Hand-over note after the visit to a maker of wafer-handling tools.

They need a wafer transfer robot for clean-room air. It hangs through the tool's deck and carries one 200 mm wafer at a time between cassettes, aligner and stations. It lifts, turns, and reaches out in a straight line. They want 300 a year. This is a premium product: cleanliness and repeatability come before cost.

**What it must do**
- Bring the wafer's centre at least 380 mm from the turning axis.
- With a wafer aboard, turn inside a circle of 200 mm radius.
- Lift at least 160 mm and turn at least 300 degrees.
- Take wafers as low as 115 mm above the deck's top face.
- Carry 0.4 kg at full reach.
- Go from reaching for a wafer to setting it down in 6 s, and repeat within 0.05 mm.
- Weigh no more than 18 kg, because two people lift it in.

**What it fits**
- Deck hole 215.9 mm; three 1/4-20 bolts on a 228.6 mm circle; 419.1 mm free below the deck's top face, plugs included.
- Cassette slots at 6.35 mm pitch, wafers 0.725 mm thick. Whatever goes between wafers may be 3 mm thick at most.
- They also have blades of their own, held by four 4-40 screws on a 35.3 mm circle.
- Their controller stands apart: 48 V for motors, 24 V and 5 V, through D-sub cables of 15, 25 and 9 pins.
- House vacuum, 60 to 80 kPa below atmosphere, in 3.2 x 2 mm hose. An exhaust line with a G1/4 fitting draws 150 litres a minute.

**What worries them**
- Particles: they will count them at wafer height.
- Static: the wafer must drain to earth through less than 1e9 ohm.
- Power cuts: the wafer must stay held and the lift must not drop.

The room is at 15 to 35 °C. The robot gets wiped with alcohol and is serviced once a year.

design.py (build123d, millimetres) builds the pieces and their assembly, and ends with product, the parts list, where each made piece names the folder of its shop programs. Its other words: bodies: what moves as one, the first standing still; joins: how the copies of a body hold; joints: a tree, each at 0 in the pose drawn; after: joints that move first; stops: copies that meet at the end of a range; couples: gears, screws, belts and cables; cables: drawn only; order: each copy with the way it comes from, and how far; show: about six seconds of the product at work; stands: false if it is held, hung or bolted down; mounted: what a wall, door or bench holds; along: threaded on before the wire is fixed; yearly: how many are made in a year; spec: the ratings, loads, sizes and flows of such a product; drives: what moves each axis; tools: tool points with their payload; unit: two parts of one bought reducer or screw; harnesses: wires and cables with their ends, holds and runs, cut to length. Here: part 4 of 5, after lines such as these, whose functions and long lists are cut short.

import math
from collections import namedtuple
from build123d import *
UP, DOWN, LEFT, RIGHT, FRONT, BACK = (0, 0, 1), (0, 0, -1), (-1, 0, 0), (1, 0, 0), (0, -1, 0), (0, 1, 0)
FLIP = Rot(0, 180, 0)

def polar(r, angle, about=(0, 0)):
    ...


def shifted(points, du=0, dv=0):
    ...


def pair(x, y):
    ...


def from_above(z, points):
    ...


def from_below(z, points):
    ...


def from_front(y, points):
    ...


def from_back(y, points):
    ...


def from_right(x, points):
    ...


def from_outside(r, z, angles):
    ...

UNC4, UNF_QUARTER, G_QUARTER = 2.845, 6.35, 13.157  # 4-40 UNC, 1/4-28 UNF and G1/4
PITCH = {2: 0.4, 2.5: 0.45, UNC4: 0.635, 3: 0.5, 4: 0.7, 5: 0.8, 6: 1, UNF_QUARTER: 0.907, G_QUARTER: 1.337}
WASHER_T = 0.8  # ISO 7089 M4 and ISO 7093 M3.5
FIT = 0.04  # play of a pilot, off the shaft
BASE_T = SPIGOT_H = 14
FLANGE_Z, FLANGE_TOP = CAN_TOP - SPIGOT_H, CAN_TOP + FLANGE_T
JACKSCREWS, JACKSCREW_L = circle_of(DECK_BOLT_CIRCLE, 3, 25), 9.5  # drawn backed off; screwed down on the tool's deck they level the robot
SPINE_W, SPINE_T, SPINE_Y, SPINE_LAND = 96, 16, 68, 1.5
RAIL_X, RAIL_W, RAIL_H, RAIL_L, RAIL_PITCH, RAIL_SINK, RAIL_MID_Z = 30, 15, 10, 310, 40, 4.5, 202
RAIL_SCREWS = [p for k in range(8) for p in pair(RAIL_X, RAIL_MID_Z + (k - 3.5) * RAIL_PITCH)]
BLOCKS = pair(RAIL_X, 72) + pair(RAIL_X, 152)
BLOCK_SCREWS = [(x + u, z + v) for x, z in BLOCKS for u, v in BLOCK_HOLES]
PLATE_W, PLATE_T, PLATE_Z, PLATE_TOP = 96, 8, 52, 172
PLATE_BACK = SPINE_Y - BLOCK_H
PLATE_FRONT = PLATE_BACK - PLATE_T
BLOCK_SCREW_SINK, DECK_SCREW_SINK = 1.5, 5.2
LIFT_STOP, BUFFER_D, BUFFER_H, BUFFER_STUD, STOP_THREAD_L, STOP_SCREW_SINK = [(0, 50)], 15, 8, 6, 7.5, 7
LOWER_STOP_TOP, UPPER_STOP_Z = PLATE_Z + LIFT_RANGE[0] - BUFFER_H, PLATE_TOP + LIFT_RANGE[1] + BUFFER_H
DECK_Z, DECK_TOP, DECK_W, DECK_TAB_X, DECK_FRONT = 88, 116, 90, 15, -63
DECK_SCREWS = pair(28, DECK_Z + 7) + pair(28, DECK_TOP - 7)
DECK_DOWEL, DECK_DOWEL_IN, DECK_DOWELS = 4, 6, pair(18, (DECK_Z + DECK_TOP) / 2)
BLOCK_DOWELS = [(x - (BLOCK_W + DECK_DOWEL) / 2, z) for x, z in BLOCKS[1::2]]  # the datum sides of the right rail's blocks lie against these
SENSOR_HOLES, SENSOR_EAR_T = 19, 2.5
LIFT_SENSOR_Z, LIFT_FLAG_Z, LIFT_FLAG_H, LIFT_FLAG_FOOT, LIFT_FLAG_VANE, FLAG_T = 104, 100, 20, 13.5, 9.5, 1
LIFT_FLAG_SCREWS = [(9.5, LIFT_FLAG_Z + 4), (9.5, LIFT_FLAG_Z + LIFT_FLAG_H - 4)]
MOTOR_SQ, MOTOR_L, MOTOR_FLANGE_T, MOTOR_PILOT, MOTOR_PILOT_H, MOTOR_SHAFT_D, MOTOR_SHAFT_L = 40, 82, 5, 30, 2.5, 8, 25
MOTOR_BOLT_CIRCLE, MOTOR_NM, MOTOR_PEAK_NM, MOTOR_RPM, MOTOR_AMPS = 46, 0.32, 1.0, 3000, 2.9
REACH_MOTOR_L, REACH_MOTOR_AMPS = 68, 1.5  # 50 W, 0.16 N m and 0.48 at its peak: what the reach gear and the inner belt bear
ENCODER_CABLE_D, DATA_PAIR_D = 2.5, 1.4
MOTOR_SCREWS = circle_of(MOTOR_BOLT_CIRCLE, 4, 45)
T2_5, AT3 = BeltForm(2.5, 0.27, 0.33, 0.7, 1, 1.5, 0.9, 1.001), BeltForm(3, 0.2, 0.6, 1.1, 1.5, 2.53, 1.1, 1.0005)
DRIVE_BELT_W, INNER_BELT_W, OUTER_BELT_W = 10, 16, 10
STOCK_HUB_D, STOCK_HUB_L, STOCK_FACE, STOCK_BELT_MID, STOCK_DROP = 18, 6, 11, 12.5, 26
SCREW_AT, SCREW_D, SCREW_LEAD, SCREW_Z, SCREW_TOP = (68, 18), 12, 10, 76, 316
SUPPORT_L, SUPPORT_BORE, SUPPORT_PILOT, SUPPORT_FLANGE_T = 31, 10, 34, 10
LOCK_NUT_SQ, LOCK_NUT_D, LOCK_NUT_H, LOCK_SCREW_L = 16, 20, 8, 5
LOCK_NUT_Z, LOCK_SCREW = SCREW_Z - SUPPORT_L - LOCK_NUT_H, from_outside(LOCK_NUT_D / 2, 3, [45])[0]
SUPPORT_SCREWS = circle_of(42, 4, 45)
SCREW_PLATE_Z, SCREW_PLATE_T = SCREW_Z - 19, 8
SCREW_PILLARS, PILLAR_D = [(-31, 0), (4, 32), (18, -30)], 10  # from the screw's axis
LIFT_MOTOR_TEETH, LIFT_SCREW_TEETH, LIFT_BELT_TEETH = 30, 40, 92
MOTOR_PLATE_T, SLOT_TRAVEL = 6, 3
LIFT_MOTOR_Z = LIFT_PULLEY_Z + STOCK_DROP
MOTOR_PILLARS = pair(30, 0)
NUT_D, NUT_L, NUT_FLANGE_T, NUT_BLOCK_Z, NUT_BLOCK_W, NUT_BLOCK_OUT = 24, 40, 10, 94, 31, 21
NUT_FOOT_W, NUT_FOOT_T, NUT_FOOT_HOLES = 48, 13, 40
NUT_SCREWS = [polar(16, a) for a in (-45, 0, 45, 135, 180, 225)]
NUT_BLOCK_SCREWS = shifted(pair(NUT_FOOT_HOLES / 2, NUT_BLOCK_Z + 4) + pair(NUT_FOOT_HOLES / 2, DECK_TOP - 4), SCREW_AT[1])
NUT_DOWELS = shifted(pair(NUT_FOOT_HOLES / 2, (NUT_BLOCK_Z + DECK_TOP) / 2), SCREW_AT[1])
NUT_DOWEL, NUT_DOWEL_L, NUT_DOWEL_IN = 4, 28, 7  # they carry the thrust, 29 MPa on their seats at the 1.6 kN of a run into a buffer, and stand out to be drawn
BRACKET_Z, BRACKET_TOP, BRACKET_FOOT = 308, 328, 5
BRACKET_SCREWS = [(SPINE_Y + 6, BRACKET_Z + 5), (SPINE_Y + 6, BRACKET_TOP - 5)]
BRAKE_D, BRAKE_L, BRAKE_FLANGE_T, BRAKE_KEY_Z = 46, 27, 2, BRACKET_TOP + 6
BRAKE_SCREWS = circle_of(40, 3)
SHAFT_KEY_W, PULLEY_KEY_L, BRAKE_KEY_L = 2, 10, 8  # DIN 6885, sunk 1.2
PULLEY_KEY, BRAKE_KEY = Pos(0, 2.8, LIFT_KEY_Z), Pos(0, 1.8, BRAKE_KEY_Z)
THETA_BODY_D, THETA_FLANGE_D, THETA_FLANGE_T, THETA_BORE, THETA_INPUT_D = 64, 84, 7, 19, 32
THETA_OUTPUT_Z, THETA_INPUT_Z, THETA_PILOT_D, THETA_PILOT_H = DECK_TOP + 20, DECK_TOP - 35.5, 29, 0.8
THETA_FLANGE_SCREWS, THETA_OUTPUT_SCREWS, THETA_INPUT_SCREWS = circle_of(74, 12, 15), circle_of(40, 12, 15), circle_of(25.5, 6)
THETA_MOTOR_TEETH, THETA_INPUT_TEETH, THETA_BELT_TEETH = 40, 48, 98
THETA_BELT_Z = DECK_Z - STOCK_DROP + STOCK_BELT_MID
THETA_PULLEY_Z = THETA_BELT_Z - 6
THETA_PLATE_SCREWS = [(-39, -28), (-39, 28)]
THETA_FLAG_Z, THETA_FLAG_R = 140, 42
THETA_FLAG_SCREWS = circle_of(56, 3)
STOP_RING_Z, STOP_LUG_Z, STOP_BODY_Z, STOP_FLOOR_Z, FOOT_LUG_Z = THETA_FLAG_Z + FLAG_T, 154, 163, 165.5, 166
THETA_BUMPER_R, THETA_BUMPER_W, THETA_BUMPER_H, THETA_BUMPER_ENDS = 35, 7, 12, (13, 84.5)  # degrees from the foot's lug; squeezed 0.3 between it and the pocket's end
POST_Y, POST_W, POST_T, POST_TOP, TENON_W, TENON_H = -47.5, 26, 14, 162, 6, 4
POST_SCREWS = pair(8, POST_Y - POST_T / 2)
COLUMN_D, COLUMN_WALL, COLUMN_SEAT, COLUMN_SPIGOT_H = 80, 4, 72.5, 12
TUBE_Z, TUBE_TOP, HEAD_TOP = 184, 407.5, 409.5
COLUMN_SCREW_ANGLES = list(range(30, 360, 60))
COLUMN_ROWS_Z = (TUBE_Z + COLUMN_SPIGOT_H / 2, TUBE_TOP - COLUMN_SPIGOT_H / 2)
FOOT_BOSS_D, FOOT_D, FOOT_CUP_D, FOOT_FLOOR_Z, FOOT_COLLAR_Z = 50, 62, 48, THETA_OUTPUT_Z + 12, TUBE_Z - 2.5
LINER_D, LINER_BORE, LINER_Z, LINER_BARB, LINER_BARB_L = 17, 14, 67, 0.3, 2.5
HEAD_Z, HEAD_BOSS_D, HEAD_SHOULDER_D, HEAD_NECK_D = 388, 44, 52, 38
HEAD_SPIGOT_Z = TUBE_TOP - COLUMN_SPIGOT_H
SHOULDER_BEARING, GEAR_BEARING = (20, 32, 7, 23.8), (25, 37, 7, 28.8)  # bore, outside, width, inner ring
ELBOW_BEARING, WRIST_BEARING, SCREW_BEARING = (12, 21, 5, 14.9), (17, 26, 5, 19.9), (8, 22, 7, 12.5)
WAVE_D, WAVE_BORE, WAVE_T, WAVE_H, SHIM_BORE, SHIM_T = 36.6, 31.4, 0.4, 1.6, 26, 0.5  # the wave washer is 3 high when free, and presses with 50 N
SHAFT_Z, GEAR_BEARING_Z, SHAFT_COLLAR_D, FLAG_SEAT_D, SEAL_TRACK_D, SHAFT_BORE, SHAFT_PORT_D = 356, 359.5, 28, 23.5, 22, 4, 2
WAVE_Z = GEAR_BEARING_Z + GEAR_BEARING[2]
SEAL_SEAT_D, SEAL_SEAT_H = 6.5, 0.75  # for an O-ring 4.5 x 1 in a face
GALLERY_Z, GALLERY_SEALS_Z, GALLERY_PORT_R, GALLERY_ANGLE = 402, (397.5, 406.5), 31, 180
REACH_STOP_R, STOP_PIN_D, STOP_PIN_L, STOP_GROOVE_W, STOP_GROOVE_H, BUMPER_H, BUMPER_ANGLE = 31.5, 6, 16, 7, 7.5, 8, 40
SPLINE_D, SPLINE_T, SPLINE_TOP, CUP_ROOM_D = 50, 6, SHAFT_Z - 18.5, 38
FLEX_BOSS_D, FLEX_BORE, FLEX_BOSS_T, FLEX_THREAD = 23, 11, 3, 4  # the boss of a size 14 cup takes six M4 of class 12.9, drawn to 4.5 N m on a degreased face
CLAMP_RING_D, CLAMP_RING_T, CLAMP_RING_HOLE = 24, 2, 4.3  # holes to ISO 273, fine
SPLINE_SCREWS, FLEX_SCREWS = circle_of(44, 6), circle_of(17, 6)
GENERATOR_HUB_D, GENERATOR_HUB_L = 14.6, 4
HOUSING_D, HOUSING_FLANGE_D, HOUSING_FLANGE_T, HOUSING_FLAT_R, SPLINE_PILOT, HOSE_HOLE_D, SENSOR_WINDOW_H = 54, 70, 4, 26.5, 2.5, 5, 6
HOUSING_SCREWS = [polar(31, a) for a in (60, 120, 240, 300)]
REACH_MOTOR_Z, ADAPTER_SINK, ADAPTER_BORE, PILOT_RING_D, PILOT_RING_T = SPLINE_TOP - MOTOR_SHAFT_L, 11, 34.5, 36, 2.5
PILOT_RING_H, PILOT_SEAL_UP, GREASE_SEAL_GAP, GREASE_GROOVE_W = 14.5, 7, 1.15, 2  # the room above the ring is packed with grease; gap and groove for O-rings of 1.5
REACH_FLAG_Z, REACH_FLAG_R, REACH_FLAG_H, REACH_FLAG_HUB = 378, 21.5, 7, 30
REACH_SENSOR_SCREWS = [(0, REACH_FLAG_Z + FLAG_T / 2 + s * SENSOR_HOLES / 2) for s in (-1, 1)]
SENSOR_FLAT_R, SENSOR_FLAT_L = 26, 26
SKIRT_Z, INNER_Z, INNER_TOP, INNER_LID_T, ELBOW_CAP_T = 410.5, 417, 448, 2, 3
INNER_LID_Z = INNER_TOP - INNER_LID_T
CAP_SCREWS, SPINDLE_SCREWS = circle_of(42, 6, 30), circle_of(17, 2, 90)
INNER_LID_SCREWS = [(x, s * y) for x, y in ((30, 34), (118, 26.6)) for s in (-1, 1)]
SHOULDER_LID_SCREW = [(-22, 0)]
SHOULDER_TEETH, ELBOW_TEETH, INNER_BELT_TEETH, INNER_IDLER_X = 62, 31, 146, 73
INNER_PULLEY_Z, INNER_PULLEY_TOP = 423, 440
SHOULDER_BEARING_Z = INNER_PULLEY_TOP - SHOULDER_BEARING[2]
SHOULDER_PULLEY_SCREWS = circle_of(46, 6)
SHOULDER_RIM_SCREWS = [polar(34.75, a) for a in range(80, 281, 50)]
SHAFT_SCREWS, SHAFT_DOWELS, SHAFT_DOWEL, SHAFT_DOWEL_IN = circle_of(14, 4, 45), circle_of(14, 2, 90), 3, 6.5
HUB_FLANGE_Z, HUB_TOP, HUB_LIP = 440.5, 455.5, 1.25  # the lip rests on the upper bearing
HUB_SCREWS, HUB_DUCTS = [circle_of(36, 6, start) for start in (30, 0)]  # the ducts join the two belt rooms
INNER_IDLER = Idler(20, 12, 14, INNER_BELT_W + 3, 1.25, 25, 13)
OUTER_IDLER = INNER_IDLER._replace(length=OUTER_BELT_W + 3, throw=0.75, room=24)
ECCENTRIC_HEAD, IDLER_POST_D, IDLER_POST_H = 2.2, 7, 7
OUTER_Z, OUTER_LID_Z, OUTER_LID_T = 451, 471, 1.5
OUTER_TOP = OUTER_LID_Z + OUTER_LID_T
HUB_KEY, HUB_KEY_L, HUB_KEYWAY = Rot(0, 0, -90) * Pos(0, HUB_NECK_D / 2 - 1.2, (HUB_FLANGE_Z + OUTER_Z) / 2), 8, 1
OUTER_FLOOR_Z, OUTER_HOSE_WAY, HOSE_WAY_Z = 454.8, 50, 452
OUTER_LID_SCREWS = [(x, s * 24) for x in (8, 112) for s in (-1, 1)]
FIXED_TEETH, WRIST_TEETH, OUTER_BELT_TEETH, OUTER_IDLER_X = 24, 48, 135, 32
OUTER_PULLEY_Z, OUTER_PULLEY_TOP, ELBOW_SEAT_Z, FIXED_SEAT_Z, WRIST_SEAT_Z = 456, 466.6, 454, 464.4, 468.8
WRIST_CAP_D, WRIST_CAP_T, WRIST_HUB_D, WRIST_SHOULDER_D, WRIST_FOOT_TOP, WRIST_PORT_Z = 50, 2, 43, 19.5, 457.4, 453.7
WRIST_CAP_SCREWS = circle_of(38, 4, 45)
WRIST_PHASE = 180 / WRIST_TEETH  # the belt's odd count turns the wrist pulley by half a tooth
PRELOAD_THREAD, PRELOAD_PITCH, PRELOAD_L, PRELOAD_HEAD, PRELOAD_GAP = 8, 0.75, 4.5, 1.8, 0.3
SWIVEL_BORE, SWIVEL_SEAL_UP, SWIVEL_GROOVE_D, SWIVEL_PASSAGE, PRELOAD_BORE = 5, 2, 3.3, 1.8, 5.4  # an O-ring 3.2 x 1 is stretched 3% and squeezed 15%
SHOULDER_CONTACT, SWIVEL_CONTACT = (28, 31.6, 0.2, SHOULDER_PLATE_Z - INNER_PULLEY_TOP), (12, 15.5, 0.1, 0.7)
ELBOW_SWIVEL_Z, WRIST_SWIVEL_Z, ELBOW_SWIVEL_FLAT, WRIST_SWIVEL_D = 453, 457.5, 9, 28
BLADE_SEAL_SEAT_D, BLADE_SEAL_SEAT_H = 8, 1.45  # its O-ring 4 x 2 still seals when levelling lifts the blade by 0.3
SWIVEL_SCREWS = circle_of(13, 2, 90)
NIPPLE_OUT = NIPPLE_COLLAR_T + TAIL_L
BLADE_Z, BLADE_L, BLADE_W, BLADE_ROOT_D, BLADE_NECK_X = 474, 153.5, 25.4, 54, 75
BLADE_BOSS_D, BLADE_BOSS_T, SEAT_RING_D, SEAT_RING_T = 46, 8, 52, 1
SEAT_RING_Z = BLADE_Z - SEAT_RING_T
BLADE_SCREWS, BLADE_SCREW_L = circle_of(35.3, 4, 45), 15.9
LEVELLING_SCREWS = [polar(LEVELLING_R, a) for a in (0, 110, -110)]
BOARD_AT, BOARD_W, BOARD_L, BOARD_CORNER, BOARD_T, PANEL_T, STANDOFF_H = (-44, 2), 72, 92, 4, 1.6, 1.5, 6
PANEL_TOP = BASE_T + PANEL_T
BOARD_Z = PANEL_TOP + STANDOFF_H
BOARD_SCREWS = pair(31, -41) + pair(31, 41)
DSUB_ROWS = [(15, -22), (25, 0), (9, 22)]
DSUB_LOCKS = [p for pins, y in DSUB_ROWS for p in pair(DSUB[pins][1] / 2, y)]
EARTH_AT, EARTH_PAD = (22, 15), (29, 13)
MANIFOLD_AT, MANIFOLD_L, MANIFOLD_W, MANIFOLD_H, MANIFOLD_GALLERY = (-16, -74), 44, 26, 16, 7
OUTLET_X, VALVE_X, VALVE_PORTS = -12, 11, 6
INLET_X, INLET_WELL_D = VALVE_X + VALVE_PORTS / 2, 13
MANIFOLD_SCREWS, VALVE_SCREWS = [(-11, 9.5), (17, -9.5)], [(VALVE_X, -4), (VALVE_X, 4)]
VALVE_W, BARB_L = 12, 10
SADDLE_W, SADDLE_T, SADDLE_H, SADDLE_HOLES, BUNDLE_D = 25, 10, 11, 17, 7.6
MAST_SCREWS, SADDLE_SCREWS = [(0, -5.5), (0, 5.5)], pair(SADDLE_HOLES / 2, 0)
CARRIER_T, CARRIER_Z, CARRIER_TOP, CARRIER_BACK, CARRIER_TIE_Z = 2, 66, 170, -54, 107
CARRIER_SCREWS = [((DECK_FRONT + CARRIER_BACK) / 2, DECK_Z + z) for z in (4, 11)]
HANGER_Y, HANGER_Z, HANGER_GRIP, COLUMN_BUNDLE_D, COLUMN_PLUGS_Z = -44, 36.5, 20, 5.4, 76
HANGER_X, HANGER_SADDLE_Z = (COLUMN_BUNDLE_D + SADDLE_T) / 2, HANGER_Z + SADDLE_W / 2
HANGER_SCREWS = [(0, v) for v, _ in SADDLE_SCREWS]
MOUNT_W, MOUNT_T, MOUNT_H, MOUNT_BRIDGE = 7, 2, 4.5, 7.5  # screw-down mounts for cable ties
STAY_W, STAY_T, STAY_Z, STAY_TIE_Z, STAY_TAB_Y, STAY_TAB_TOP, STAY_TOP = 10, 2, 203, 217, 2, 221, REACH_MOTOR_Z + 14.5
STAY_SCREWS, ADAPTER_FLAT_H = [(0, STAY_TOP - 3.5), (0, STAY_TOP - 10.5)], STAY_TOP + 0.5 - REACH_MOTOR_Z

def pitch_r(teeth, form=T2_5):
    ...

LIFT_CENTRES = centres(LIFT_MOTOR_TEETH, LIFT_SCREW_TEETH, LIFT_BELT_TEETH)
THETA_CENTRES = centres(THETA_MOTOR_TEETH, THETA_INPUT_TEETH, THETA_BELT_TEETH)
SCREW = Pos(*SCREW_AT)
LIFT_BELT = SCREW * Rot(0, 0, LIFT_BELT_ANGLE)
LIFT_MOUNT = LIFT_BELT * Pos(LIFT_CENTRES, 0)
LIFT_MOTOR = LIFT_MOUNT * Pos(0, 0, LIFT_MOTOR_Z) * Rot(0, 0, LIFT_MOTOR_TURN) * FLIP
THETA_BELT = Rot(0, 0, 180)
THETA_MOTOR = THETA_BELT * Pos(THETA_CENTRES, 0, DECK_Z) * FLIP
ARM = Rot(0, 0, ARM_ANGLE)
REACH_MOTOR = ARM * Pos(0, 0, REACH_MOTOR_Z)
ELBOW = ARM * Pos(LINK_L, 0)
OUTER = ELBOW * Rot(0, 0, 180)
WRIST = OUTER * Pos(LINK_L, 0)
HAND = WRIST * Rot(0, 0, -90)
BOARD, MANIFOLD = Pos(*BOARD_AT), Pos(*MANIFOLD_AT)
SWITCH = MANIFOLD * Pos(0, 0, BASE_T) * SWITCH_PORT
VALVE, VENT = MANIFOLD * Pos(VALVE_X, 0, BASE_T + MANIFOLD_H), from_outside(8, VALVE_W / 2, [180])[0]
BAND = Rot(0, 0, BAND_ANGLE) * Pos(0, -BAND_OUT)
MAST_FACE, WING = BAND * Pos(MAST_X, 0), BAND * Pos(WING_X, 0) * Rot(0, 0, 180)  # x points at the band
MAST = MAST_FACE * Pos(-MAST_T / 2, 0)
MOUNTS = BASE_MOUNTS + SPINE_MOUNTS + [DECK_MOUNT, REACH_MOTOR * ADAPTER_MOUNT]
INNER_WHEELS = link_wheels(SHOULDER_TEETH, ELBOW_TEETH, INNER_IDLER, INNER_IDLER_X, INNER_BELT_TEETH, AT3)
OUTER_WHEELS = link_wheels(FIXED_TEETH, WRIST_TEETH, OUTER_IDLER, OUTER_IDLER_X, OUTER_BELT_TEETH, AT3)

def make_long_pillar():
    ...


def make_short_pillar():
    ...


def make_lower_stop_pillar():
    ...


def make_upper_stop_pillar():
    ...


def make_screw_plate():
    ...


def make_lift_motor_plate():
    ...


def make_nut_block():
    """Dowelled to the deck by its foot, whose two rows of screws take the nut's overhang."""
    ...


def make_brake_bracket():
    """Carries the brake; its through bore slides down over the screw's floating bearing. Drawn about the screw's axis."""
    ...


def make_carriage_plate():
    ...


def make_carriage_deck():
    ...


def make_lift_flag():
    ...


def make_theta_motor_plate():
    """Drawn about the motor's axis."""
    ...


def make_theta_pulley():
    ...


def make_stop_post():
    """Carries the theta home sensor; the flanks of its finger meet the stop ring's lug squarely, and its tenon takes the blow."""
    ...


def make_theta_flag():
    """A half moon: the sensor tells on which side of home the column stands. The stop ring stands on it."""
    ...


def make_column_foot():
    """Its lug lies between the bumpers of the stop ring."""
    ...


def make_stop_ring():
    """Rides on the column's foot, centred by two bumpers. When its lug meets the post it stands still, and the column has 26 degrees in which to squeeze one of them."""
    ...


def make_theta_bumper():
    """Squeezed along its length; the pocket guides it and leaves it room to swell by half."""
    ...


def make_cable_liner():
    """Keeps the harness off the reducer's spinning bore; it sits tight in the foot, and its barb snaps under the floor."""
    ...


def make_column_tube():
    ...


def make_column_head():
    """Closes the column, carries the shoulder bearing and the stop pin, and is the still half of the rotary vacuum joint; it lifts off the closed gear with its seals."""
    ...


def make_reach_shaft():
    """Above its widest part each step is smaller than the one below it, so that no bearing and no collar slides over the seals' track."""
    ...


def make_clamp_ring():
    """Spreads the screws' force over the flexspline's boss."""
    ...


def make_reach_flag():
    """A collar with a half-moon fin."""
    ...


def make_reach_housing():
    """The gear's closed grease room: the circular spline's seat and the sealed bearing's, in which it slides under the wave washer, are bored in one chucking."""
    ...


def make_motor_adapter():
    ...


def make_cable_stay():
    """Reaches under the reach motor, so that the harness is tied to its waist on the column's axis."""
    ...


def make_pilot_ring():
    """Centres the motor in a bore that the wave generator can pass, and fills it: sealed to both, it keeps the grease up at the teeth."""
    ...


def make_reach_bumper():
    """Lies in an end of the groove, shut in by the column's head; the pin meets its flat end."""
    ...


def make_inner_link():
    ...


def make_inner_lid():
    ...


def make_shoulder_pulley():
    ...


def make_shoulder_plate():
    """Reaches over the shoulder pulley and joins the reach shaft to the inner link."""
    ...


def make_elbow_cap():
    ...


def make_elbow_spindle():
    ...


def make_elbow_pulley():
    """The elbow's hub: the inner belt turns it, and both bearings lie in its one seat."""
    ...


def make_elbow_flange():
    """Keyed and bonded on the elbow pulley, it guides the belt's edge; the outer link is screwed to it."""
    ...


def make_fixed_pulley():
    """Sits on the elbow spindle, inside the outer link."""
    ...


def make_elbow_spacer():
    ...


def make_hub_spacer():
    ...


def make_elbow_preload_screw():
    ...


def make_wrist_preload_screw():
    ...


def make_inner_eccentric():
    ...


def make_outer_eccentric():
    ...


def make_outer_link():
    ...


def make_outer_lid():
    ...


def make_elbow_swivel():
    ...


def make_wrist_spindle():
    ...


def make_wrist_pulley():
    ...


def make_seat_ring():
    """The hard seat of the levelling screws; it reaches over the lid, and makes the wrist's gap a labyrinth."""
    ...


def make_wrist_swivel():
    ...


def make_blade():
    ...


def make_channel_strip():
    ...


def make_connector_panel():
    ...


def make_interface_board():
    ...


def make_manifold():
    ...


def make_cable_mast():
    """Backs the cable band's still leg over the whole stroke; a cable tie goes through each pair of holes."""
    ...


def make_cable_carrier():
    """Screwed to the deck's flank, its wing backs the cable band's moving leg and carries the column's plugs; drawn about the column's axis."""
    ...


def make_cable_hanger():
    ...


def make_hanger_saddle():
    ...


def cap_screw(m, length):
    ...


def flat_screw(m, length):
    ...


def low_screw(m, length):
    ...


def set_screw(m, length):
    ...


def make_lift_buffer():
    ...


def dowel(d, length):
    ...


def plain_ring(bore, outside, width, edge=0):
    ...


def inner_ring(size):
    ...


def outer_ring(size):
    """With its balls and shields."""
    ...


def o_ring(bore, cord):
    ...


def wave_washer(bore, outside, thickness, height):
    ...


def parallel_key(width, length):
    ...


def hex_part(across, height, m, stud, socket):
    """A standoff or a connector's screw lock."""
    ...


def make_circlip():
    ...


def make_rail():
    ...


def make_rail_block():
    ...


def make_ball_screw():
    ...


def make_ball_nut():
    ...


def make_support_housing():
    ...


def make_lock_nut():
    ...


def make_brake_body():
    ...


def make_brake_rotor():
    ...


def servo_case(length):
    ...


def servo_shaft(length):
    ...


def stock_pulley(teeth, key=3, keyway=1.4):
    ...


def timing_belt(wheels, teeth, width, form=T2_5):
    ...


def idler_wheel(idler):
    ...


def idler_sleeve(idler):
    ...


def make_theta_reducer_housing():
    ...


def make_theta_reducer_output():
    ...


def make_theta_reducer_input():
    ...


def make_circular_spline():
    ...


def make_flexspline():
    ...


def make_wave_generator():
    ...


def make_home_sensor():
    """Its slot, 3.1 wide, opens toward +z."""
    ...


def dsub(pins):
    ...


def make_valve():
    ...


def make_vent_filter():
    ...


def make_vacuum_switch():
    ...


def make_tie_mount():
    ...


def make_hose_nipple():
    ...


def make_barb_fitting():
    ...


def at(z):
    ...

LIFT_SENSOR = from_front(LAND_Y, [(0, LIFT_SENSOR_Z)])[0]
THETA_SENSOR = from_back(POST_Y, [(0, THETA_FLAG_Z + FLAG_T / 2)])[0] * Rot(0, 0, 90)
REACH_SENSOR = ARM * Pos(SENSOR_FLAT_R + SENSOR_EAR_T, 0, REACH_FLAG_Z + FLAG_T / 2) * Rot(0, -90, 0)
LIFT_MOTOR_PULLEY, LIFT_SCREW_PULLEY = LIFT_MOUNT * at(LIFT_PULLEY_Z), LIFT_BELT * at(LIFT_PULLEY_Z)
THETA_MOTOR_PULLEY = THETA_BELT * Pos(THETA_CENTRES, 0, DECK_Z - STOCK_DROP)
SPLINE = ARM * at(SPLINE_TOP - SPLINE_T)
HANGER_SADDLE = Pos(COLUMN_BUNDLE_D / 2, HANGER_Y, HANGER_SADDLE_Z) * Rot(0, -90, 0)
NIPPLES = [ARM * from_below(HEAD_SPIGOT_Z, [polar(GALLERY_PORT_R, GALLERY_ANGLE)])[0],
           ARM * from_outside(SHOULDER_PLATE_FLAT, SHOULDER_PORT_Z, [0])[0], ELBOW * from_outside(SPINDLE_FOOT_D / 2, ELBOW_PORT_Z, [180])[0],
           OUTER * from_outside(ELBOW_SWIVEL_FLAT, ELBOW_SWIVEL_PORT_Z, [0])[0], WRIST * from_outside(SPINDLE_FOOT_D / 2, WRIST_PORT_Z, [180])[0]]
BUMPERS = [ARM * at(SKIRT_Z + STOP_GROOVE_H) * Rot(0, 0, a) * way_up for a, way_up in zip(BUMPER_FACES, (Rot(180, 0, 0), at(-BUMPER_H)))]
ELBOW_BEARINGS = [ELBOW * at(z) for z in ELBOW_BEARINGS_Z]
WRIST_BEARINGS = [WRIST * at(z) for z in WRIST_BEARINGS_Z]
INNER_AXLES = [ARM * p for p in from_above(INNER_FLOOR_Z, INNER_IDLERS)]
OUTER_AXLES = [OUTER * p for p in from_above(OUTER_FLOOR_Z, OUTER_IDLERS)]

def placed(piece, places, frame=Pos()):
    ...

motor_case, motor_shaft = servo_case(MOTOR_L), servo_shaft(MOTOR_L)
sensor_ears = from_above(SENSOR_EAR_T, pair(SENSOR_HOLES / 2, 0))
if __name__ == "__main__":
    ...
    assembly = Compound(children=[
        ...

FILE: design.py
        *placed(set_screw(UNF_QUARTER, JACKSCREW_L), from_above(FLANGE_TOP, JACKSCREWS)),  # Jackscrew

        *placed(make_rail(), from_above(RAIL_MID_Z, pair(RAIL_X, SPINE_Y))),  # Rail
        *placed(make_rail_block(), [Pos(x, SPINE_Y, z) for x, z in BLOCKS]),  # Rail block
        *placed(cap_screw(3, 12), from_front(SPINE_Y - RAIL_H + RAIL_SINK, RAIL_SCREWS)),  # Rail screw
        *placed(make_lower_stop_pillar(), from_above(BASE_T, LIFT_STOP)),  # Lower stop pillar
        *placed(make_upper_stop_pillar(), from_above(UPPER_STOP_Z, LIFT_STOP)),  # Upper stop pillar
        *placed(cap_screw(4, 12), from_below(STOP_SCREW_SINK, LIFT_STOP) + from_above(FLANGE_TOP - STOP_SCREW_SINK, LIFT_STOP)),  # Stop pillar screw
        *placed(make_lift_buffer(), from_above(LOWER_STOP_TOP, LIFT_STOP) + from_below(UPPER_STOP_Z, LIFT_STOP)),  # Lift buffer
        *placed(make_home_sensor(), [LIFT_SENSOR, THETA_SENSOR, REACH_SENSOR]),  # Home sensor
        *placed(cap_screw(2.5, 6), [s * p for s in (LIFT_SENSOR, THETA_SENSOR) for p in sensor_ears] + [ARM * p for p in from_right(SENSOR_FLAT_R + SENSOR_EAR_T, REACH_SENSOR_SCREWS)]),  # Sensor screw

        LIFT_SCREW_PULLEY * make_ball_screw(),  # Ball screw-1
        SCREW * at(NUT_BLOCK_Z) * make_ball_nut(),  # Ball nut-1
        SCREW * at(NUT_BLOCK_Z) * make_nut_block(),  # Nut block-1
        *placed(cap_screw(4, 16), from_below(NUT_BLOCK_Z - NUT_FLANGE_T, NUT_SCREWS), SCREW),  # Ball nut screw
        *placed(cap_screw(4, 20), from_right(DECK_W / 2 + NUT_FOOT_T, NUT_BLOCK_SCREWS)),  # Nut block screw
        *placed(dowel(NUT_DOWEL, NUT_DOWEL_L), from_right(DECK_W / 2 - NUT_DOWEL_IN, NUT_DOWELS)),  # Nut block dowel
        SCREW * at(SCREW_PLATE_Z) * make_screw_plate(),  # Screw plate-1
        *placed(make_long_pillar(), from_above(BASE_T, SCREW_PILLARS), SCREW),  # Long pillar
        *placed(cap_screw(4, 60), from_above(SCREW_PLATE_Z + SCREW_PLATE_T, SCREW_PILLARS), SCREW),  # Long pillar screw
        SCREW * at(SCREW_PLATE_Z) * make_support_housing(),  # Screw support housing-1
        SCREW * at(SCREW_Z - SUPPORT_L) * plain_ring(SUPPORT_BORE, 17, SUPPORT_L),  # Screw support inner-1
        *placed(cap_screw(4, 16), from_below(SCREW_PLATE_Z - SUPPORT_FLANGE_T, SUPPORT_SCREWS), SCREW),  # Support screw
        SCREW * at(LOCK_NUT_Z) * make_lock_nut(),  # Lock nut-1
        SCREW * at(LOCK_NUT_Z) * LOCK_SCREW * set_screw(3, LOCK_SCREW_L),  # Lock nut screw-1
        LIFT_BELT * PULLEY_KEY * parallel_key(SHAFT_KEY_W, PULLEY_KEY_L),  # Pulley key-1
        LIFT_SCREW_PULLEY * stock_pulley(LIFT_SCREW_TEETH, SHAFT_KEY_W, 1),  # Lift screw pulley-1
        LIFT_MOTOR_PULLEY * stock_pulley(LIFT_MOTOR_TEETH),  # Lift motor pulley-1
        *placed(set_screw(3, 4), [p * from_outside(MOTOR_SHAFT_D / 2 + 4, STOCK_HUB_L / 2, [0])[0] for p in (LIFT_SCREW_PULLEY, LIFT_MOTOR_PULLEY, THETA_MOTOR_PULLEY)]),  # Pulley set screw
        LIFT_SCREW_PULLEY * at(STOCK_BELT_MID) * timing_belt([(0, 0, pitch_r(LIFT_SCREW_TEETH)), (LIFT_CENTRES, 0, pitch_r(LIFT_MOTOR_TEETH))], LIFT_BELT_TEETH, DRIVE_BELT_W),  # Lift belt-1
        LIFT_MOUNT * at(LIFT_MOTOR_Z - MOTOR_PLATE_T) * make_lift_motor_plate(),  # Lift motor plate-1
        *placed(make_short_pillar(), from_above(BASE_T, MOTOR_PILLARS), LIFT_MOUNT),  # Short pillar
        *placed(cap_screw(4, 40), from_above(LIFT_MOTOR_Z + WASHER_T, MOTOR_PILLARS), LIFT_MOUNT),  # Short pillar screw
        *placed(plain_ring(4.3, 9, WASHER_T), [LIFT_MOUNT * p for p in from_above(LIFT_MOTOR_Z, MOTOR_PILLARS)] + from_below(DECK_Z - MOTOR_PLATE_T, THETA_PLATE_SCREWS)),  # Washer
        LIFT_MOTOR * motor_case,  # Lift motor case-1
        LIFT_MOUNT * at(LIFT_MOTOR_Z) * FLIP * motor_shaft,  # Lift motor shaft-1
        *placed(cap_screw(4, 10), [m * p for m in (LIFT_MOTOR, THETA_MOTOR) for p in from_below(-MOTOR_FLANGE_T, MOTOR_SCREWS)]),  # Motor screw
        SCREW * at(BRACKET_Z) * make_brake_bracket(),  # Brake bracket-1
        *placed(cap_screw(4, 12), from_right(SPINE_W / 2 + BRACKET_FOOT, BRACKET_SCREWS)),  # Bracket screw
        SCREW * at(SCREW_TOP) * inner_ring(SCREW_BEARING),  # Screw bearing inner-1
        SCREW * at(SCREW_TOP) * outer_ring(SCREW_BEARING),  # Screw bearing outer-1
        SCREW * at(SCREW_TOP + SCREW_BEARING[2]) * make_circlip(),  # Circlip-1
        SCREW * at(BRACKET_TOP) * make_brake_body(),  # Brake body-1
        LIFT_BELT * at(BRACKET_TOP + BRAKE_FLANGE_T + 0.25) * make_brake_rotor(),  # Brake rotor-1
        LIFT_BELT * BRAKE_KEY * parallel_key(SHAFT_KEY_W, BRAKE_KEY_L),  # Brake key-1
        *placed(cap_screw(3, 35), from_above(BRACKET_TOP + BRAKE_L, BRAKE_SCREWS), SCREW),  # Brake screw

        Pos(0, PLATE_BACK, PLATE_Z) * make_carriage_plate(),  # Carriage plate-1
        at(DECK_Z) * make_carriage_deck(),  # Carriage deck-1
        *placed(cap_screw(3, 10), from_front(PLATE_FRONT + BLOCK_SCREW_SINK, BLOCK_SCREWS)),  # Block screw
        *placed(cap_screw(5, 12), from_back(PLATE_BACK - DECK_SCREW_SINK, DECK_SCREWS)),  # Deck screw
        *placed(dowel(DECK_DOWEL, 2 * DECK_DOWEL_IN), from_back(PLATE_FRONT - DECK_DOWEL_IN, DECK_DOWELS)),  # Deck dowel
        *placed(dowel(DECK_DOWEL, 2 * DECK_DOWEL_IN), from_back(PLATE_FRONT, BLOCK_DOWELS)),  # Block dowel
        Pos(-FLAG_T / 2, PLATE_BACK, LIFT_FLAG_Z) * make_lift_flag(),  # Lift flag-1
        *placed(cap_screw(2.5, 6), from_back(PLATE_BACK + FLAG_T, LIFT_FLAG_SCREWS) + from_below(THETA_FLAG_Z, THETA_FLAG_SCREWS)),  # Flag screw
        at(DECK_TOP) * make_theta_reducer_housing(),  # Theta reducer housing-1
        at(DECK_TOP) * make_theta_reducer_output(),  # Theta reducer output-1
        at(DECK_TOP) * make_theta_reducer_input(),  # Theta reducer input-1
        *placed(cap_screw(3, 12), from_above(DECK_TOP + THETA_FLANGE_T, THETA_FLANGE_SCREWS)),  # Theta reducer screw
        at(THETA_PULLEY_Z) * make_theta_pulley(),  # Theta pulley-1

        *placed(cap_screw(3, 16), from_below(THETA_PULLEY_Z, THETA_INPUT_SCREWS)),  # Theta pulley screw
        Pos(-THETA_CENTRES, 0, DECK_Z - MOTOR_PLATE_T) * make_theta_motor_plate(),  # Theta motor plate-1
        *placed(cap_screw(4, 16), from_below(DECK_Z - MOTOR_PLATE_T - WASHER_T, THETA_PLATE_SCREWS)),  # Theta plate screw
        THETA_MOTOR * motor_case,  # Theta motor case-1
        THETA_MOTOR * motor_shaft,  # Theta motor shaft-1
        THETA_MOTOR_PULLEY * stock_pulley(THETA_MOTOR_TEETH),  # Theta motor pulley-1
        THETA_BELT * at(THETA_BELT_Z) * timing_belt([(0, 0, pitch_r(THETA_INPUT_TEETH)), (THETA_CENTRES, 0, pitch_r(THETA_MOTOR_TEETH))], THETA_BELT_TEETH, DRIVE_BELT_W),  # Theta belt-1
        Pos(0, POST_Y, DECK_TOP) * make_stop_post(),  # Stop post-1
        *placed(cap_screw(5, 55), from_above(POST_TOP, POST_SCREWS)),  # Post screw

        at(THETA_OUTPUT_Z) * make_column_foot(),  # Column foot-1
        *placed(cap_screw(3, 16), from_above(FOOT_FLOOR_Z, THETA_OUTPUT_SCREWS)),  # Foot screw
        at(THETA_FLAG_Z) * make_theta_flag(),  # Theta flag-1
        at(STOP_RING_Z) * make_stop_ring(),  # Stop ring-1
        *placed(make_theta_bumper(), [Rot(0, 0, s * sum(THETA_BUMPER_ENDS) / 2 - 90) for s in (-1, 1)], at(STOP_FLOOR_Z)),  # Theta bumper
        at(LINER_Z) * make_cable_liner(),  # Cable liner-1
        ARM * at(TUBE_Z) * make_column_tube(),  # Column tube-1
        *placed(flat_screw(3, 10), [p for z in COLUMN_ROWS_Z for p in from_outside(COLUMN_D / 2 - 0.1, z, COLUMN_SCREW_ANGLES)], ARM),  # Column screw
        ARM * at(HEAD_Z) * make_column_head(),  # Column head-1
        *placed(o_ring(SEAL_TRACK_D, 1.5), [at(z) for z in GALLERY_SEALS_Z]),  # Shaft seal
        ARM * from_outside(COLUMN_SEAT / 2 - 0.3, GALLERY_Z, [GALLERY_ANGLE])[0] * set_screw(3, 3),  # Head plug-1
        at(SHOULDER_BEARING_Z) * inner_ring(SHOULDER_BEARING),  # Shoulder bearing inner-1
        at(SHOULDER_BEARING_Z) * outer_ring(SHOULDER_BEARING),  # Shoulder bearing outer-1
        at(GEAR_BEARING_Z) * inner_ring(GEAR_BEARING),  # Gear bearing inner-1
        at(GEAR_BEARING_Z) * outer_ring(GEAR_BEARING),  # Gear bearing outer-1
        at(WAVE_Z) * wave_washer(WAVE_BORE, WAVE_D, WAVE_T, WAVE_H),  # Wave washer-1
        at(WAVE_Z + WAVE_H) * plain_ring(SHIM_BORE, GEAR_BEARING[1] - 0.1, SHIM_T),  # Shim ring-1
        ARM * at(SHAFT_Z - FLEX_BOSS_T) * make_reach_shaft(),  # Reach shaft-1
        ARM * at(REACH_FLAG_Z) * make_reach_flag(),  # Reach flag-1
        ARM * from_outside((FLAG_SEAT_D - FIT) / 2 + 3, REACH_FLAG_Z + (REACH_FLAG_H + FLAG_T) / 2, [0])[0] * set_screw(3, 3),  # Flag set screw-1
        ARM * at(SPLINE_TOP - SPLINE_PILOT) * make_reach_housing(),  # Reach housing-1
        *placed(cap_screw(3, 10), from_below(HEAD_SPIGOT_Z - HOUSING_FLANGE_T, HOUSING_SCREWS), ARM),  # Housing screw
        SPLINE * make_circular_spline(),  # Circular spline-1
        *placed(o_ring(CUP_ROOM_D, 1), [at(SPLINE_T + SEAL_SEAT_H / 2), at(-SEAL_SEAT_H / 2)], SPLINE),  # Spline seal
        SPLINE * make_flexspline(),  # Flexspline-1
        SPLINE * make_wave_generator(),  # Wave generator-1
        SPLINE * from_outside(MOTOR_SHAFT_D / 2 + 3, -GENERATOR_HUB_L / 2, [0])[0] * set_screw(3, 3),  # Generator set screw-1
        SPLINE * at(SPLINE_T) * plain_ring(3.7, 11, WASHER_T),  # Generator washer-1
        SPLINE * at(SPLINE_T + WASHER_T) * cap_screw(3, 6),  # Generator end screw-1
        ARM * at(SHAFT_Z - FLEX_BOSS_T - CLAMP_RING_T) * make_clamp_ring(),  # Clamp ring-1
        *placed(cap_screw(FLEX_THREAD, 10), from_below(SHAFT_Z - FLEX_BOSS_T - CLAMP_RING_T, FLEX_SCREWS), ARM),  # Flexspline screw
        REACH_MOTOR * make_motor_adapter(),  # Motor adapter-1
        REACH_MOTOR * make_pilot_ring(),  # Pilot ring-1
        REACH_MOTOR * at(PILOT_SEAL_UP) * o_ring(32, 1.5),  # Pilot seal-1
        REACH_MOTOR * at(MOTOR_PILOT_H + GREASE_SEAL_GAP / 2) * o_ring(27, 1.5),  # Motor seal-1
        *placed(cap_screw(3, 20), from_below(ADAPTER_SINK, SPLINE_SCREWS), REACH_MOTOR),  # Spline screw
        REACH_MOTOR * servo_case(REACH_MOTOR_L),  # Reach motor case-1
        REACH_MOTOR * servo_shaft(REACH_MOTOR_L),  # Reach motor shaft-1
        *placed(cap_screw(4, 12), from_below(-MOTOR_FLANGE_T, MOTOR_SCREWS), REACH_MOTOR),  # Reach motor screw

        ARM * at(INNER_Z) * make_inner_link(),  # Inner link-1
        ARM * Pos(REACH_STOP_R, 0, HEAD_TOP - STOP_PIN_L / 2) * dowel(STOP_PIN_D, STOP_PIN_L),  # Reach stop pin-1
        *placed(make_reach_bumper(), BUMPERS),  # Reach bumper
        ARM * at(INNER_LID_Z) * make_inner_lid(),  # Inner lid-1
        *placed(flat_screw(2.5, 6), from_above(INNER_TOP, INNER_LID_SCREWS + SHOULDER_LID_SCREW), ARM),  # Inner lid screw
        ARM * at(INNER_PULLEY_Z) * make_shoulder_pulley(),  # Shoulder pulley-1
        *placed(flat_screw(3, 25), from_above(INNER_PULLEY_TOP, SHOULDER_PULLEY_SCREWS), ARM),  # Shoulder pulley screw
        ARM * at(INNER_PULLEY_TOP) * make_shoulder_plate(),  # Shoulder plate-1
        *placed(flat_screw(3, 16), from_above(INNER_LID_Z, SHAFT_SCREWS), ARM),  # Shaft screw
        *placed(dowel(SHAFT_DOWEL, 12), from_above(INNER_PULLEY_TOP - SHAFT_DOWEL_IN, SHAFT_DOWELS), ARM),  # Shaft dowel
        *placed(flat_screw(2.5, 10), from_above(INNER_LID_Z, SHOULDER_RIM_SCREWS), ARM),  # Shoulder rim screw
        at(INNER_PULLEY_TOP - SEAL_SEAT_H / 2) * o_ring(4.5, 1),  # Face seal-1
        ARM * at(INNER_PULLEY_TOP) * wave_washer(*SHOULDER_CONTACT),  # Shoulder contact washer-1
        ARM * at((INNER_PULLEY_Z + INNER_PULLEY_TOP) / 2) * timing_belt(INNER_WHEELS, INNER_BELT_TEETH, INNER_BELT_W, AT3),  # Inner belt-1
        *placed(idler_wheel(INNER_IDLER), INNER_AXLES),  # Inner idler wheel
        *placed(idler_sleeve(INNER_IDLER), INNER_AXLES),  # Inner idler sleeve
        *placed(make_inner_eccentric(), INNER_AXLES),  # Inner eccentric
        *placed(flat_screw(3, 20), [p * Pos(INNER_IDLER.throw, 0, INNER_IDLER.length + ECCENTRIC_HEAD) for p in INNER_AXLES]),  # Inner idler screw
        ELBOW * at(INNER_Z - ELBOW_CAP_T) * make_elbow_cap(),  # Elbow cap-1
        *placed(flat_screw(2.5, 8), from_below(INNER_Z - ELBOW_CAP_T, CAP_SCREWS), ELBOW),  # Elbow cap screw
        *placed(flat_screw(2, 6), from_below(INNER_Z - ELBOW_CAP_T, SPINDLE_SCREWS), ELBOW),  # Elbow spindle screw
        ELBOW * at(INNER_Z) * make_elbow_spindle(),  # Elbow spindle-1
        *placed(inner_ring(ELBOW_BEARING), ELBOW_BEARINGS),  # Elbow bearing inner
        *placed(outer_ring(ELBOW_BEARING), ELBOW_BEARINGS),  # Elbow bearing outer
        ELBOW_BEARINGS[0] * at(ELBOW_BEARING[2]) * make_elbow_spacer(),  # Elbow spacer-1
        ELBOW_BEARINGS[0] * at(ELBOW_BEARING[2]) * make_hub_spacer(),  # Hub spacer-1
        ELBOW * at(INNER_PULLEY_Z) * make_elbow_pulley(),  # Elbow pulley-1
        ELBOW * HUB_KEY * parallel_key(SHAFT_KEY_W, HUB_KEY_L),  # Hub key-1
        ELBOW * at(HUB_FLANGE_Z) * make_elbow_flange(),  # Elbow flange-1
        ELBOW * at(ELBOW_SEAT_Z) * make_fixed_pulley(),  # Fixed pulley-1
        ELBOW * at(FIXED_SEAT_Z) * make_elbow_preload_screw(),  # Elbow preload screw-1

        OUTER * at(OUTER_Z) * make_outer_link(),  # Outer link-1
        *placed(flat_screw(2.5, 10), from_above(OUTER_FLOOR_Z, HUB_SCREWS), OUTER),  # Hub screw
        OUTER * at(OUTER_LID_Z) * make_outer_lid(),  # Outer lid-1
        *placed(flat_screw(2, 6), from_above(OUTER_TOP, OUTER_LID_SCREWS), OUTER),  # Outer lid screw
        OUTER * at(ELBOW_SWIVEL_Z) * make_elbow_swivel(),  # Elbow swivel-1
        *placed(low_screw(2, 5), from_above(OUTER_TOP, SWIVEL_SCREWS), OUTER),  # Swivel screw
        *placed(o_ring(3.2, 1), [ELBOW * at(ELBOW_SWIVEL_Z + SWIVEL_SEAL_UP), WRIST * at(WRIST_SWIVEL_Z + SWIVEL_SEAL_UP)]),  # Swivel seal
        *placed(wave_washer(*SWIVEL_CONTACT), [ELBOW * at(FIXED_SEAT_Z + PRELOAD_HEAD), WRIST * at(WRIST_SEAT_Z + PRELOAD_HEAD)]),  # Swivel contact washer
        OUTER * at((OUTER_PULLEY_Z + OUTER_PULLEY_TOP) / 2) * timing_belt(OUTER_WHEELS, OUTER_BELT_TEETH, OUTER_BELT_W, AT3),  # Outer belt-1
        *placed(idler_wheel(OUTER_IDLER), OUTER_AXLES),  # Outer idler wheel
        *placed(idler_sleeve(OUTER_IDLER), OUTER_AXLES),  # Outer idler sleeve
        *placed(make_outer_eccentric(), OUTER_AXLES),  # Outer eccentric
        *placed(flat_screw(3, 14), [p * Pos(OUTER_IDLER.throw, 0, OUTER_IDLER.length + ECCENTRIC_HEAD) for p in OUTER_AXLES]),  # Outer idler screw
        WRIST * at(OUTER_Z - WRIST_CAP_T) * make_wrist_spindle(),  # Wrist spindle-1
        *placed(flat_screw(2.5, 6), from_below(OUTER_Z - WRIST_CAP_T, WRIST_CAP_SCREWS), WRIST),  # Wrist spindle screw
        *placed(inner_ring(WRIST_BEARING), WRIST_BEARINGS),  # Wrist bearing inner
        *placed(outer_ring(WRIST_BEARING), WRIST_BEARINGS),  # Wrist bearing outer
        WRIST * Rot(0, 0, WRIST_PHASE) * at(OUTER_PULLEY_Z) * make_wrist_pulley(),  # Wrist pulley-1
        WRIST * at(WRIST_SEAT_Z) * make_wrist_preload_screw(),  # Wrist preload screw-1
        WRIST * at(WRIST_SWIVEL_Z) * make_wrist_swivel(),  # Wrist swivel-1
        WRIST * at(BLADE_Z - BLADE_SEAL_SEAT_H / 2) * o_ring(4, 2),  # Blade seal-1
        HAND * at(SEAT_RING_Z) * make_seat_ring(),  # Seat ring-1
        HAND * at(BLADE_Z) * make_blade(),  # Blade-1
        HAND * at(BLADE_Z) * make_channel_strip(),  # Channel strip-1
        *placed(cap_screw(UNC4, BLADE_SCREW_L), from_above(BLADE_Z + BLADE_BOSS_T, BLADE_SCREWS), HAND),  # Blade screw
        *placed(set_screw(4, BLADE_BOSS_T), from_above(BLADE_Z + BLADE_BOSS_T, LEVELLING_SCREWS), HAND),  # Levelling screw
        *placed(make_hose_nipple(), NIPPLES),  # Hose nipple

        BOARD * at(BASE_T) * make_connector_panel(),  # Connector panel-1
        BOARD * at(BOARD_Z) * make_interface_board(),  # Interface board-1
        BOARD * Pos(0, DSUB_ROWS[0][1], PANEL_TOP) * dsub(15),  # Connector 15-1
        BOARD * Pos(0, DSUB_ROWS[1][1], PANEL_TOP) * dsub(25),  # Connector 25-1
        BOARD * Pos(0, DSUB_ROWS[2][1], PANEL_TOP) * dsub(9),  # Connector 9-1
        *placed(hex_part(4.75, 4.8, UNC4, 5.5, 4), from_below(BASE_T, DSUB_LOCKS), BOARD),  # Screw lock
        *placed(hex_part(5.5, STANDOFF_H, 3, 6, 4.5), from_above(PANEL_TOP, BOARD_SCREWS), BOARD),  # Standoff
        *placed(cap_screw(3, 5), from_above(BOARD_Z + BOARD_T, BOARD_SCREWS), BOARD),  # Board screw
        Pos(*EARTH_AT, BASE_T) * plain_ring(4.3, 8, WASHER_T),  # Earth washer-1
        Pos(*EARTH_AT, BASE_T + WASHER_T) * cap_screw(4, 10),  # Earth screw-1
        MANIFOLD * at(BASE_T) * make_manifold(),  # Manifold-1
        *placed(cap_screw(3, 25), from_above(BASE_T + MANIFOLD_H, MANIFOLD_SCREWS), MANIFOLD),  # Manifold screw
        VALVE * make_valve(),  # Vacuum valve-1
        VALVE * VENT * make_vent_filter(),  # Vent filter-1
        *placed(cap_screw(2, 16), from_above(BASE_T + MANIFOLD_H + VALVE_W, VALVE_SCREWS), MANIFOLD),  # Valve screw
        SWITCH * make_vacuum_switch(),  # Vacuum switch-1
        *placed(make_barb_fitting(), from_below(BASE_T, [(INLET_X, 0)]) + from_above(BASE_T + MANIFOLD_H, [(OUTLET_X, 0)]), MANIFOLD),  # Barb fitting
        MAST * at(BASE_T) * make_cable_mast(),  # Cable mast-1
        *placed(cap_screw(4, 16), from_below(BASE_T / 2, MAST_SCREWS), MAST),  # Mast screw
        at(CARRIER_Z) * make_cable_carrier(),  # Cable carrier-1
        *placed(cap_screw(3, 6), from_right(DECK_TAB_X + CARRIER_T, CARRIER_SCREWS)),  # Carrier screw
        Pos(HANGER_X, HANGER_Y, HANGER_Z) * make_cable_hanger(),  # Cable hanger-1
        HANGER_SADDLE * make_hanger_saddle(),  # Hanger saddle-1
        *placed(cap_screw(3, 16), from_above(SADDLE_H, SADDLE_SCREWS), HANGER_SADDLE),  # Saddle screw
        *placed(cap_screw(3, 25), from_below(DECK_Z - HANGER_GRIP, shifted(HANGER_SCREWS, HANGER_X, HANGER_Y))),  # Hanger screw
        ARM * at(STAY_Z) * make_cable_stay(),  # Cable stay-1
        *placed(cap_screw(2.5, 6), from_back(HOUSING_FLAT_R + STAY_T, STAY_SCREWS), ARM),  # Stay screw
        *placed(make_tie_mount(), MOUNTS),  # Tie mount
        *placed(flat_screw(2.5, 6), [p * at(MOUNT_T) for p in MOUNTS]),  # Tie mount screw
    ])


# ---------------------------------------------------------------- product
ALU, SHEET_ALU, STAINLESS, SHEET_STAINLESS = "aluminium 6061-T6", "aluminium 5052-H32", "stainless steel 303", "stainless steel 304"
BLACK, CLEAR_ALU, BRIGHT = "black anodised aluminium", "aluminium", "stainless steel"


def made(material, finish, *names, **more):
    return {n: {"folder": n.lower().replace(" ", "_"), "material": material, "finish": finish, **more} for n in names}


def standard(size, *names, finish=BRIGHT, **more):
    return {n: {"bought": size, "finish": finish, **more} for n in names}


def unit(title, material, finish, grams, **more):
    return {"bought": title, "material": material, "finish": finish, "grams": grams, **more}


def point(place):
    return [round(v, 3) for v in place.position]


def way(place, direction=UP):
    return [round(v, 5) for v in (place * Pos(*direction)).position - place.position]


def threads(places, m, depth, male=False, pitch=None):
    return [{"male": male, "d": m, "pitch": pitch or PITCH[m], "from": point(p), "to": point(p * at(-depth))} for p in places]


def some(name, last, first=1):
    return [f"{name}-{k}" for k in range(first, last + 1)]


def one(*names):
    return [f"{n}-1" for n in names]


def put(copies, side=None, travel=30):
    step = {"put": [copies] if isinstance(copies, str) else copies}
    return {**step, "from": list(side), "travel": travel} if side else step


def radially(copies, angles, travel=20):
    return [put(c, (*polar(1, a), 0), travel) for c, a in zip(copies, angles)]


def rings(bearing, k):
    return [f"{bearing} bearing inner-{k}", f"{bearing} bearing outer-{k}"]


def hinge(name, on, moves, place, **more):
    return {"name": name, "type": "hinge", "on": on, "moves": moves, "at": point(place), "axis": list(UP), **more}


def motor_steps(axis, first_screw, set_screw_copy):
    return [put(f"{axis} motor plate-1"), put(one(f"{axis} motor case", f"{axis} motor shaft"), UP, 40), put(some("Motor screw", first_screw + 3, first_screw), UP, 90),
            put(f"{axis} motor pulley-1", DOWN), put(set_screw_copy, way(LIFT_BELT if axis == "Lift" else THETA_BELT, RIGHT))]


def mount_steps(first, last):
    return [put(f"{name}-{k}", way(MOUNTS[k - 1])) for k in range(first, last + 1) for name in ("Tie mount", "Tie mount screw")]


def spot(frame, x, y, z):
    return point(frame * Pos(x, y, z))


def header(reference):
    return {"board": "Interface board-1", "ref": reference}


def leads(copy, frame, where, out):
    return {"on": copy, "by": "lead", "at": spot(frame, *where), "out": way(frame, out)}


def tie(k, bundle):
    return {"tie": f"Tie mount-{k}", "at": spot(MOUNTS[k - 1], 0, MOUNT_BRIDGE, MOUNT_H + bundle / 2 + 0.1), "along": way(MOUNTS[k - 1], BACK)}


def wires(plug, first_pin, end, size, amps, colours, end_pin=1):
    return [[net, f"{plug}.{first_pin + k}", f"{end}.{end_pin + k}", f"{size} {colour}", 0 if net == "PE" else amps] for k, (net, colour) in enumerate(colours.items())]


def motor_wires(axis, plug, first_pin, end, amps=MOTOR_AMPS):
    name = axis.upper()
    return wires(plug, first_pin, end, "AWG22 PTFE flex", amps, {f"{name}_U": "red", f"{name}_V": "white", f"{name}_W": "black", "PE": "green-yellow"})


def home_wires(axis, plug, first_pin, end, end_pin=1):
    return wires(plug, first_pin, end, "AWG28 PTFE flex", 0.02, {"+5V": "brown", "0V": "blue", f"{axis.upper()}_HOME": "black"}, end_pin)


def encoder_cores(axis, first_pin):
    cores = {"+5V": ("red", 0.15), "0V": ("black", 0.15), f"{axis.upper()}_DP": ("blue", 0.02), f"{axis.upper()}_DN": ("violet", 0.02), "PE": ("grey", 0)}  # the last is the screen's drain
    return [[net, str(first_pin + k), str(k + 1), *core] for k, (net, core) in enumerate(cores.items())]


def encoder_cable(axis, plug, first_pin, end):
    return {"kind": "5x0.08 screened robot cable", "d": ENCODER_CABLE_D, "from": plug, "to": end, "cores": encoder_cores(axis, first_pin)}


def nipple(k):
    return {"on": f"Hose nipple-{k}", "by": "fitting", "at": point(NIPPLES[k - 1] * at(NIPPLE_OUT)), "out": way(NIPPLES[k - 1])}


def face_tie(copy, face, z):
    return {"tie": copy, "at": spot(face, BUNDLE_D / 2 + 0.1, 0, z), "along": list(UP), "row": way(BAND, BACK)}


def column_plugs(out, mates=None):
    """The three inline pairs at which the column parts from the carriage."""
    pairs = (("column power", "Micro-Fit 2x2", 3.6, -7), ("column signals", "DF11 8", 5.2, 0), ("column hose", "fitting", 3.6, 6))
    return {name: {"on": "Cable carrier-1", "by": by, "at": spot(WING, x, y, COLUMN_PLUGS_Z), "out": list(out), "row": way(WING, RIGHT), **({"mates": f"{mates}.{name}"} if mates else {})}
            for name, by, x, y in pairs}
